Growers of table grapes thin each cluster by hand. They reach between the berries and cut single stalks without scratching the fruit they leave. The same people trim flowers and bonsai. They need light, narrow garden scissors for one hand. They also check cluster length as they go, and a separate ruler is soon lost, so the scissors must gauge length as well, measured from the points.

The scissors work outdoors in dew and sap and are rinsed and wiped daily. Fingers must not be pinched as they shut. A green stalk 3 mm thick resists with about 80 N at the middle of the cutting edge. Now and then a user squeezes hard on wire or old wood.

The maker is a garden-tool firm. Its volume pays for dedicated tooling, but only one blade outline may be tooled, and assembly workers can't adjust each tool by feel.

| Item | Target or limit |
|---|---|
| Yearly volume | 60,000 |
| Length, shut | 175 mm at most |
| Mass | 50 g at most |
| Width across the shut blades, 25 mm from the points | 7 mm at most |
| Cutting edge | 30 mm or longer |
| Gap between the points, open | 20 mm or more |
| Hand force for the 3 mm stalk | 30 N at most |
| Hardest squeeze, object anywhere on the edge or tool shut | 100 N, no lasting bend |
| Room in each finger opening | 48 mm long, 19 mm wide at the middle |
| Gap between the halves beside the fingers, shut | 2.5 mm or more |
| Lengths to gauge | 25, 30, 35, 40, 50, 60, 80, 100, 130 mm, each within 0.5 mm |
| Life | 300,000 cuts |

---

## What the stalk and the hand ask for

Two load cases size the tool. The daily one is 80 N at mid-edge for at most 30 N at the fingers, a ratio of 2.7. The rare one is a 100 N squeeze on something hard. It is worst for the pivot when the object lies at the heel of the edge, for the points when it lies between them, and for the stops when the tool is shut.

## Where to put the pivot

I put the pivot 45 mm behind the tips and start the edge 11 mm ahead of it. That gives 34 mm of edge, with its middle 28 mm from the pivot. The loop centres lie 81.5 mm behind the pivot, so the stalk needs 80 × 28 / 81.5 = 27.5 N before friction.

- Shanks 5 mm shorter need 29.3 N before friction and about 31 N with it.
- Blades 5 mm longer put mid-edge at 30.5 mm and need 29.9 N before friction and about 31.6 N with it.
- Blades 5 mm shorter leave a 29 mm edge, below the limit.

## Choices weighed

| Question | Chosen | Alternative, and why it loses |
|---|---|---|
| Opening | By the fingers in closed loops | A return spring of 3 N at the loops adds that to every cut, and the force is already within 1 N of its limit |
| Grip | Plastic over a steel tang | Loops stamped from the 1.9 mm strip press on the fingers over a third of the width |
| Tang | About 85 mm inside the plastic | With 20 mm, a 100 N squeeze presses the plastic with about 39 MPa, close to yield for ABS; the long tang gives about 1.2 MPa |
| Pivot | Shouldered rivet | A screw and nut must be set by feel on each tool |
| Edge contact | Bowed blades | Flat blades gape wherever hardening warps them |
| Marks | Grooves in steel and plastic | Ink wears off with daily wiping |

## Narrow blades and the hard squeeze

Both blades share one outline; the rear one is turned over. Shut, the pair is 5.9 mm wide 25 mm from the points. Each point is about 0.8 mm wide. A 30° bevel on the outer face forms the edge, and the outer corner of the back is rounded 0.6 mm, up to about 4 mm from the tip, so that it doesn't scratch berries. The last 4 mm and the inner corner of the back are still sharp in the model, and must be rounded too.

Behind the pivot each blade swings across to its handle through a neck 4.6 mm wide and 1.8 mm thick. A 100 N squeeze bends it with 100 × 65.6 = 6,560 N·mm. The section modulus is 1.8 × 4.64² / 6 = 6.5 mm³, so the stress is about 1,020 MPa. Annealed stainless would bend. Type 420 hardened to about 54 HRC yields at roughly 1,400 MPa and takes a lasting edge.

The points don't hold the full squeeze. A hard object at the tips loads them with 100 × 81.5 / 45 = 181 N. Five millimetres back, the blade is a wedge 2.5 mm wide and 1.4 mm thick, with a section modulus of 1.4 × 2.5² / 24 = 0.36 mm³ at the edge, so the stress is about 2,500 MPa. The points must stay narrow to reach between the berries, yet the front half of each blade must grow wider toward its back until it stays below yield. That has to be worked out section by section; the shut width has 1.1 mm in hand.

## Keeping the edges in touch

Scissors cut only where their edges meet. Each blade is bent 0.25° toward the other at four lines 15 mm apart, which bows it about 0.3 mm at the tip. Fitted, the blades press each other straight, and they are drawn that way. I estimate hardening warp at 0.06 mm at most, a fifth of the bow. The faces behind the pivot carry the reaction.

The crossing point reaches the heel at about 34° of opening, with the tips 25 mm apart. Up to there, friction holds the halves where they are left. Beyond it they swing freely.

## A pivot that can't be riveted tight

The rivet's 4.95 mm shoulder runs in the front blade's 5 mm hole. Its 4 mm tail passes through the rear blade and is spread to 6 mm, which clamps that blade against the shoulder. The shoulder is 2.07 mm long: 1.8 mm of blade, 0.25 mm of washer and 0.02 mm of end play. The riveting force therefore never passes through the turning blade, and no one has to set the joint, provided that the parts hold that play.

With the object at the heel, the blade load is 100 × 81.5 / 11 = 741 N. With the hand's 100 N added, the tail carries 841 N over 12.6 mm², or 67 MPa in shear. Annealed 304 yields in shear at about 125 MPa. Bending adds 841 × 0.9 = 757 N·mm, up to 120 MPa in the tail. Together they come to √(120² + 3 × 67²) = 167 MPa, where 304 yields at about 215 MPa. A 3 mm tail would see 286 MPa from bending alone. The joint still needs a squeeze test.

## Loops, stops and fingers

The loops are equal, each 54.6 × 23.5 mm overall and 21.5 mm wide at the middle. Closing pushes on the shank side of the loop, which the tang backs. The rim can therefore be lighter, about 5.8 mm wide and thick, against the 7 mm thick shank. A hollow ahead of each loop gives the forefinger a place.

Crowned pads on the two shanks meet 42 mm behind the pivot, ahead of the loops. The edges have then passed the centre line by 0.6 mm each at the tips. The shanks stay apart beside the fingers.

## One ruler over two halves

Shut, the front blade carries the marks from 25 to 60 mm, and the left handle those at 80, 100 and 130 mm. They are grooves 0.5 mm wide and 0.2 mm deep. The 40 and 50 mm marks are longer.

## Pieces and how they are made

| Piece | Material | Process | What it asks of the shape |
|---|---|---|---|
| Blades | Stainless 420 | Stamped with the bow, coined, hardened, ground | One thickness, rounded corners, 0.1 mm of stock on the riding face |
| Handles | ABS | Injection moulded over the tangs | 2° draft from one parting plane, pins to hold the tang, shallow marks along the pull |
| Rivet | Stainless 304 | Cold headed, tumbled, ground; tail spread at assembly | Tail thinner than the shoulder |
| Label | PVC film | Cut on a steel-rule die | Round ends, a seat 0.3 mm larger all round |
| Thrust washer | Nylon with graphite | Bought, 5.1 × 7.5 × 0.25 mm | Smaller than the 7.8 mm head |

Notches 0.9 mm deep key each tang into its plastic. The blades differ only in the pivot hole and the marks.

## Order of assembly

1. Finish both blades and mould a handle over each tang.
2. Lay the front half on the rear half, flat faces together, with a drop of oil.
3. Put the washer on the front blade and push the rivet through from the front.
4. Spread the tail until the rear blade is tight.
5. Check that the edges touch from heel to tip and that the pads meet.
6. Stick on the label.

## Check against the brief

| Target | Verdict |
|---|---|
| 60,000 a year | Met for tooling: one blade outline. Not shown for assembly without setting by feel: the tolerances behind the end play are still to be worked out |
| Length 175 mm | Met: 161.4 mm |
| Mass 50 g | Met: about 44 g, from two blades of about 12 g, two handles of about 9.5 g and a rivet of about 1 g |
| Width 7 mm | Met: 5.9 mm |
| Edge 30 mm | Met: 34 mm |
| Points 20 mm apart | Met: 25 mm with the edges still in contact |
| Hand force 30 N | Not shown: 27.5 N, plus about 1 N of blade friction and 0.7 N at the pivot, makes 29.2 N, but the friction is an estimate; cutting tests are still to confirm the 80 N and the friction. If they give more than 30 N, the shanks must grow, for which 13.6 mm of length is left |
| 100 N squeeze | Missed at the points, which bend on a hard object. The neck and the rivet hold by calculation; the pads, at 100 × 81.5 / 42 = 194 N, and the riveted joint are to be tested |
| Finger room 48 × 19 mm | Met: 54.6 mm long, 21.5 mm at the middle |
| Gap 2.5 mm | Met: 3.1 mm at the front of the loops, about 4 mm at the rear |
| Marks within 0.5 mm | Drawn true; to be tested on mouldings, since 0.5% shrinkage over the 64 mm of plastic up to the last mark is 0.3 mm |
| 300,000 cuts | To be tested; washer wear suggests about 700,000, but wear of the edges isn't in that figure |
| Dew, sap, daily rinsing | Not shown: the metal is all stainless, but water can stay in the pivot and along the tangs. Rust there and the label's glue need a wet-and-dry test, and the ABS must be a grade stabilised against sunlight |

Other weak spots:

- The washer matters. If the end play grows from 0.02 to 0.05 mm, I expect the edges to stop touching at the heel; below zero, the joint binds. Blade, washer and shoulder need tolerances that together stay between the two, or rivets sorted by shoulder length.
- The marks have no numerals, so the user must learn them. Numerals must be added, unless the buyer finds plain marks enough.
- There is no latch, and nothing stops the opening until a blade's back meets the other handle at about 146°. I have yet to ask the buyer whether the tool is carried in a pocket, which would call for a latch.

For the buyer: the model that follows still has the slimmer blades, with sharp corners on their backs and points. They must be put right in it before any tools are ordered.

design.py (build123d, millimetres) builds the pieces and their assembly, and ends with product, the parts list, where each made piece names the folder of its shop programs. Its other words: bodies: what moves as one, the first standing still; joins: how the copies of a body hold; joints: a tree, each at 0 in the pose drawn; holds_by: the pair that keeps a setting, or hand, or load; stops: copies that meet at the end of a range; order: each copy with the way it comes from, and how far; show: about six seconds of the product at work; set: formed after fitting; yearly: how many are made in a year; spec: the ratings, loads, sizes and flows of such a product.

FILE: design.py
"""Fruit thinning scissors with a ruler along the closed tool.

Each half is drawn shut, with the pivot at the origin, its point toward +y and its riding face on z = 0.
An outline is a list of corners (x, y, radius).
"""
from functools import cache
from math import radians, tan

from build123d import *


OPENING = 14
WIDEST = 146.3  # the back of each blade meets the nose of the other handle

# Blades
STRIP = 1.9
FACE_STOCK, FACE_END = 0.1, -16  # the riding face is ground from the tip to the neck
BLADE_T = STRIP - FACE_STOCK
TIP_Y, HEEL_Y = 45, 11
# The blades are the tool's spring: each is bowed toward the other, 0.3 at the tip, and stands here as it sits, pressed straight.
# The edges bear on each other with 4 to 9 N where they cross, from heel to tip; the faces behind the pivot carry the reaction.
BOW_Y, BOW_ANGLE = (37.5, 22.5, 7.5, -7.5), 0.25  # at each of these lines a blade is bent so much further than it sits
EDGE_AT_PIVOT, EDGE_LEAN = 4.2, 4.6
BEVEL, RUN_OUT = 30, 45
PIVOT_HOLE, TAIL_HOLE = 5, 4  # the front blade's is ground, the rear blade's stays as punched
TANG_X, TANG_W, ROOT_IN, ROOT_X = 7, 5, 2.2, 10.2  # the tang widens toward the neck
NOTCH_Y, NOTCH_L, NOTCH_D = (-67, -87), 6, 1  # key the plastic to the tang


def edge_x(y):
    return EDGE_AT_PIVOT - y * tan(radians(EDGE_LEAN))


def notches(side):
    x = TANG_X + side * TANG_W / 2
    return [corner for y in NOTCH_Y[::-side] for corner in
            ((x, y - side * NOTCH_L / 2, 2), (x - side * NOTCH_D, y, 2), (x, y + side * NOTCH_L / 2, 2))]


TANG_IN, TANG_OUT = TANG_X - TANG_W / 2, TANG_X + TANG_W / 2
POINT = [(edge_x(TIP_Y), TIP_Y, 0.3), (-0.2, TIP_Y, 0.3), (-1.3, 42.5, 10)]
BACK = [(-5, -7.8, 3), (ROOT_IN, -14.8, 16), (ROOT_IN, -28.2, 1), (3.4, -29.5, 2)]  # its last corner lies inside the handle
TOE = [(TANG_IN, -104.5, 4), (11, -111, 1.5), (13.3, -108.7, 1.5), (TANG_OUT, -105, 3)]  # backs the loop's rear root
SPUR = [(TANG_OUT, -58, 3), (14, -52, 2), (ROOT_X, -46, 3)]  # backs the loop's front root
NECK = [(ROOT_X, -22, 1), (edge_x(-16.8), -16.8, 15)]
BLADE = POINT + BACK + notches(-1) + TOE + notches(1) + SPUR + NECK
BACK_R = 0.6  # the back is rounded, so that it doesn't scratch the berries
CREASE_Y, CREASE_L, CREASE_W = 2, 24, 1  # runs through the pivot on the outer face
CREASE_DEPTH, CREASE_FLANK = 0.1, 75

# Ruler: ticks, as (distance from the tip, x of the middle, length)
TICK_W, TICK_DEPTH, TICK_FLANK = 0.5, 0.2, 30
BLADE_TICKS = [(25, -1.6, 0.9), (30, -2, 0.9), (35, -2.4, 0.9), (40, -2.7, 1), (40, 2.1, 3), (50, -3.5, 1), (50, 1.7, 5.2), (60, 2.1, 1.2)]
HANDLE_TICKS = [(80, 4.2, 2.4), (100, 4.4, 2.4), (130, 4.6, 2.4)]

# Handles
HANDLE = [(1.3, -29.2, 1.6), (11.4, -19.2, 1.8), (14.9, -48, 7), (23.5, -49, 6), (30, -43.8, 2.2), (39, -60.5, 75),
          (42, -90.5, 40), (32, -108.5, 40), (20, -119, 10), (8, -111, 30), (2.1, -104, 5)]
LOOP = [(13, -58.5, 9), (24.5, -51, 8), (32.5, -64, 30), (36.5, -81, 40), (31, -100, 35), (21.5, -110, 7), (11, -106, 6), (14.5, -82.5, 145)]
SHANK_T, LOOP_T, DRAFT = 7, 5.8, 2
FALL_FROM, FALL_TO, FALL_R = 9, 17, 25  # across this band the faces fall from the shank to the loop
OUTER_R, LOOP_R = 1.3, 2.2
PAD_Y, PAD_L, PAD_CROWN, PAD_R = -42, 9, 35, 0.4
PAD_T = 4
PIT_Y, PIT_D = -100, 1.7  # left by the mould pins that hold the tang

# Label
LABEL_AT, LABEL_L, LABEL_W = (6.3, -45), 15.5, 5.4
LABEL_T = 0.5
SEAT_DEPTH, SEAT_PLAY = 0.3, 0.3

# Pivot: the rear blade is clamped between the rivet's shoulder and its spread tail, so the shoulder's length sets the play
HEAD_D, HEAD_FLAT, HEAD_R = 7.8, 6, 0.6
WASHER_HOLE, WASHER_D, WASHER_T = 5.1, 7.5, 0.25  # nylon, between the head and the turning blade
SHOULDER_D = PIVOT_HOLE - 0.05  # the front blade turns on it
END_PLAY = 0.02  # the blades' bow takes it up
SHOULDER_L = BLADE_T + WASHER_T + END_PLAY
HEAD_H, RIM_H = 1.2, 0.6
SET_D, SET_H, SET_R = 6, 0.9, 0.6  # the spread tail
CROWN = [(HEAD_D / 2, SHOULDER_L + RIM_H, HEAD_R), (HEAD_FLAT / 2, SHOULDER_L + HEAD_H, 0), (0, SHOULDER_L + HEAD_H, 0)]


def outline(corners):
    with BuildSketch() as sketch:
        with BuildLine():
            FilletPolyline([c[:2] for c in corners], radius=[c[2] for c in corners], close=True)
        make_face()
    face = sketch.face()
    return face if face.normal_at().Z > 0 else -face


def ticks(rows, z):
    """The grooves of the ruler in the face at z."""
    with BuildPart() as grooves:
        with BuildSketch(Plane.XY.offset(z)):
            for distance, x, length in rows:
                with Locations((x, TIP_Y - distance)):
                    SlotOverall(length, TICK_W)
        extrude(amount=TICK_DEPTH, dir=(0, 0, -z), taper=TICK_FLANK)
    return grooves.part


def coining():
    """What the coining die presses back in the outer face of both blades: the corner of the back, and the crease."""
    back = Pos(Z=BLADE_T) * Wire(outline(BLADE).edges().filter_by_position(Axis.X, -6, -2))
    along = Vector(POINT[-1][:2]) - Vector(BACK[0][:2])
    with BuildPart() as pressed:
        with BuildSketch(Plane(back.vertices().sort_by(Axis.Y)[-1].center(), x_dir=(0, 0, 1), z_dir=along)):
            Rectangle(2 * BACK_R, 2 * BACK_R)
            with Locations((-BACK_R, BACK_R)):
                Circle(BACK_R, mode=Mode.SUBTRACT)
        sweep(path=back)
        with BuildSketch(Plane.XY.offset(BLADE_T)):
            with Locations((0, CREASE_Y)):
                SlotOverall(CREASE_L, CREASE_W, rotation=90)
        extrude(amount=-CREASE_DEPTH, taper=CREASE_FLANK)
    return pressed.part


def bevel():
    """What the wheel takes off: the long bevel, and its run-out at the heel."""
    with BuildPart() as wedge:
        for turn, mode in ((0, Mode.ADD), (RUN_OUT, Mode.INTERSECT)):
            with BuildSketch(Pos(edge_x(HEEL_Y), HEEL_Y) * Rot(Z=90 + EDGE_LEAN + turn) * Rot(X=BEVEL)):
                Rectangle(100, 100)
            extrude(amount=20, mode=mode)
    return wedge.part


@cache
def blade_body():
    """The steel that both blades share, without the pivot hole and the coining."""
    with BuildPart() as blade:
        with BuildSketch(Plane.XY.offset(-FACE_STOCK)):
            add(outline(BLADE))
        extrude(amount=STRIP)
        with Locations((0, FACE_END)):
            Box(30, 70, 1, align=(Align.CENTER, Align.MIN, Align.MAX), mode=Mode.SUBTRACT)
        add(bevel(), mode=Mode.SUBTRACT)
    return blade.part


def make_front_blade():
    with BuildPart() as blade:
        add(blade_body())
        Hole(PIVOT_HOLE / 2)
        add(coining(), mode=Mode.SUBTRACT)
        add(ticks(BLADE_TICKS, BLADE_T), mode=Mode.SUBTRACT)
    return blade.part


def make_rear_blade():
    with BuildPart() as blade:
        add(blade_body())
        Hole(TAIL_HOLE / 2)
        add(coining(), mode=Mode.SUBTRACT)
    return blade.part


def stop_pad():
    """The upper half of a closing stop; its crown touches the tool's centre line."""
    with BuildPart() as pad:
        with BuildSketch() as plan:
            with Locations((0, PAD_Y)):
                Rectangle(6, PAD_L)
            with Locations((PAD_CROWN, PAD_Y)):
                Circle(PAD_CROWN, mode=Mode.INTERSECT)
            fillet(plan.vertices().filter_by_position(Axis.X, 0.1, 1), 1.5 * PAD_R)
        extrude(amount=PAD_T / 2)
        draft(pad.faces().filter_by(Plane.XY, reverse=True), Plane.XY, DRAFT)
        fillet(pad.edges().group_by(Axis.Z)[-1], PAD_R)
    return pad.part


@cache
def handle_body():
    """The plastic that both handles share; the mould parts at z = 0."""
    with BuildPart() as handle:
        with BuildSketch():
            add(outline(HANDLE))
            add(outline(LOOP), mode=Mode.SUBTRACT)
        extrude(amount=SHANK_T / 2 + 1)
        draft(handle.faces().filter_by(Plane.XY, reverse=True), Plane.XY, DRAFT)
        with BuildSketch(Plane.XZ):
            add(outline([(0, SHANK_T / 2, 0), (FALL_FROM, SHANK_T / 2, FALL_R), (FALL_TO, LOOP_T / 2, FALL_R),
                         (50, LOOP_T / 2, 0), (50, 10, 0), (0, 10, 0)]))
        extrude(amount=120, mode=Mode.SUBTRACT)
        walls = handle.faces().filter_by(lambda face: abs(face.normal_at().Z) < 0.1)
        inner, outer = Wire.combine(e for e in walls.edges() if e.bounding_box().min.Z > 1).sort_by(SortBy.LENGTH)
        fillet(outer.edges(), OUTER_R)
        fillet(inner.edges(), LOOP_R)
        add(stop_pad())
        mirror(about=Plane.XY)
        add(blade_body(), mode=Mode.SUBTRACT)
        for side, steel in ((1, BLADE_T), (-1, FACE_STOCK)):
            with BuildSketch(Plane.XY.offset(side * steel)):
                with Locations((TANG_X, PIT_Y)):
                    Circle(PIT_D / 2)
            extrude(amount=side * SHANK_T / 2, taper=-DRAFT, mode=Mode.SUBTRACT)
    return handle.part


def make_right_handle():
    with BuildPart() as handle:
        add(handle_body())
        with BuildSketch(Plane.XY.offset(SHANK_T / 2)):
            with Locations(LABEL_AT):
                SlotOverall(LABEL_L + 2 * SEAT_PLAY, LABEL_W + 2 * SEAT_PLAY, rotation=90)
        extrude(amount=-SEAT_DEPTH, mode=Mode.SUBTRACT)
    return handle.part


def make_left_handle():
    with BuildPart() as handle:
        add(handle_body())
        add(ticks(HANDLE_TICKS, -SHANK_T / 2), mode=Mode.SUBTRACT)
    return handle.part


def make_label():
    with BuildPart() as label:
        with BuildSketch():
            SlotOverall(LABEL_L, LABEL_W, rotation=90)
        extrude(amount=LABEL_T)
    return label.part


def make_thrust_washer():
    with BuildPart() as washer:
        with BuildSketch():
            Circle(WASHER_D / 2)
            Circle(WASHER_HOLE / 2, mode=Mode.SUBTRACT)
        extrude(amount=WASHER_T)
    return washer.part


def rivet_with(tail):
    """The rivet's head and shoulder, over a tail given from the axis outward and up to the shoulder's seat at z = 0."""
    with BuildPart() as rivet:
        with BuildSketch(Plane.XZ):
            add(outline([*tail, (SHOULDER_D / 2, 0, 0), (SHOULDER_D / 2, SHOULDER_L, 0), (HEAD_D / 2, SHOULDER_L, 0), *CROWN]))
        revolve()
    return rivet.part


def make_rivet():
    end = -BLADE_T - SET_H
    return rivet_with([(0, end, 0), (SET_D / 2, end, SET_R), (SET_D / 2, -BLADE_T, 0),
                       (TAIL_HOLE / 2, -BLADE_T, 0), (TAIL_HOLE / 2, 0, 0)])


PIVOT = (0, 0, SHANK_T / 2)
FRONT = Pos(PIVOT) * Rot(Z=OPENING / 2)
REAR = Pos(PIVOT) * Rot(Z=-OPENING / 2) * Rot(Y=180)

if __name__ == "__main__":
    assembly = Compound(children=[
        REAR * make_rear_blade(),  # Rear blade-1
        REAR * make_left_handle(),  # Left handle-1
        FRONT * make_front_blade(),  # Front blade-1
        FRONT * make_right_handle(),  # Right handle-1
        FRONT * Pos(*LABEL_AT, SHANK_T / 2 - SEAT_DEPTH) * make_label(),  # Label-1
        Pos(PIVOT) * Pos(Z=BLADE_T) * make_thrust_washer(),  # Thrust washer-1
        Pos(PIVOT) * make_rivet(),  # Rivet-1
    ])

SHUT = -OPENING
product = {
    "name": "Fruit thinning scissors with a measuring scale",
    "yearly": 60000,
    "pieces": {
        "Front blade": {"folder": "front_blade", "material": "stainless steel 420", "finish": "stainless steel"},
        "Rear blade": {"folder": "rear_blade", "material": "stainless steel 420", "finish": "stainless steel"},
        "Right handle": {"folder": "right_handle", "material": "ABS", "finish": "#9cc494 plastic"},
        "Left handle": {"folder": "left_handle", "material": "ABS", "finish": "#9cc494 plastic"},
        "Label": {"folder": "label", "material": "PVC", "finish": "black plastic"},
        "Thrust washer": {"bought": f"thrust washer {WASHER_HOLE} x {WASHER_D} x {WASHER_T}, nylon with graphite", "material": "pa66",
                          "finish": "black nylon", "grams": 0.007},
        "Rivet": {"folder": "rivet", "material": "stainless steel 304", "finish": "stainless steel", "set": True},
    },
    "bodies": {"rear half": ["Rear blade-1", "Left handle-1", "Rivet-1"],
               "front half": ["Front blade-1", "Right handle-1", "Label-1", "Thrust washer-1"]},
    "joins": [["Left handle-1", "Rear blade-1", "overmould"], ["Right handle-1", "Front blade-1", "overmould"],
              ["Label-1", "Right handle-1", "glue"], ["Rivet-1", "Rear blade-1", "stake"]],
    "joints": [{"name": "pivot", "type": "hinge", "on": "rear half", "moves": "front half", "at": PIVOT, "axis": [0, 0, 1],
                "range": [SHUT, SHUT + WIDEST], "holds_by": ["Front blade-1", "Rear blade-1"]}],  # the rivet holds the bowed blades against each other
    "stops": [{"joint": "pivot", "at": SHUT, "between": ["Right handle-1", "Left handle-1"]},
              {"joint": "pivot", "at": SHUT + WIDEST, "between": ["Front blade-1", "Left handle-1"]}],
    "order": [{"put": ["Rear blade-1"]},
              {"put": ["Left handle-1"], "from": [0, -1, 0], "travel": 95},  # moulded round the tang, not slid on
              {"group": "front", "steps": [
                  {"put": ["Front blade-1"]},
                  {"put": ["Right handle-1"], "from": [0, -1, 0], "travel": 95}]},  # moulded round the tang, not slid on
              {"put": ["@front"], "from": [0, 0, 1], "travel": 15},
              {"put": ["Thrust washer-1"], "from": [0, 0, 1], "travel": 10},
              {"put": ["Rivet-1"], "from": [0, 0, 1], "travel": 12},
              {"put": ["Label-1"], "from": [0, 0, 1], "travel": 5}],
    "show": [{"move": {"pivot": SHUT + angle}, "seconds": seconds} for angle, seconds in
             ((35, 0.7), (0, 0.7), (35, 0.7), (0, 0.7), (75, 1.4), (0, 1.3), (OPENING, 0.5))],
    "spec": {"size": [102, 158, None], "grams": 44, "loads": [{"joint": "pivot", "newtons": 100}]},
}
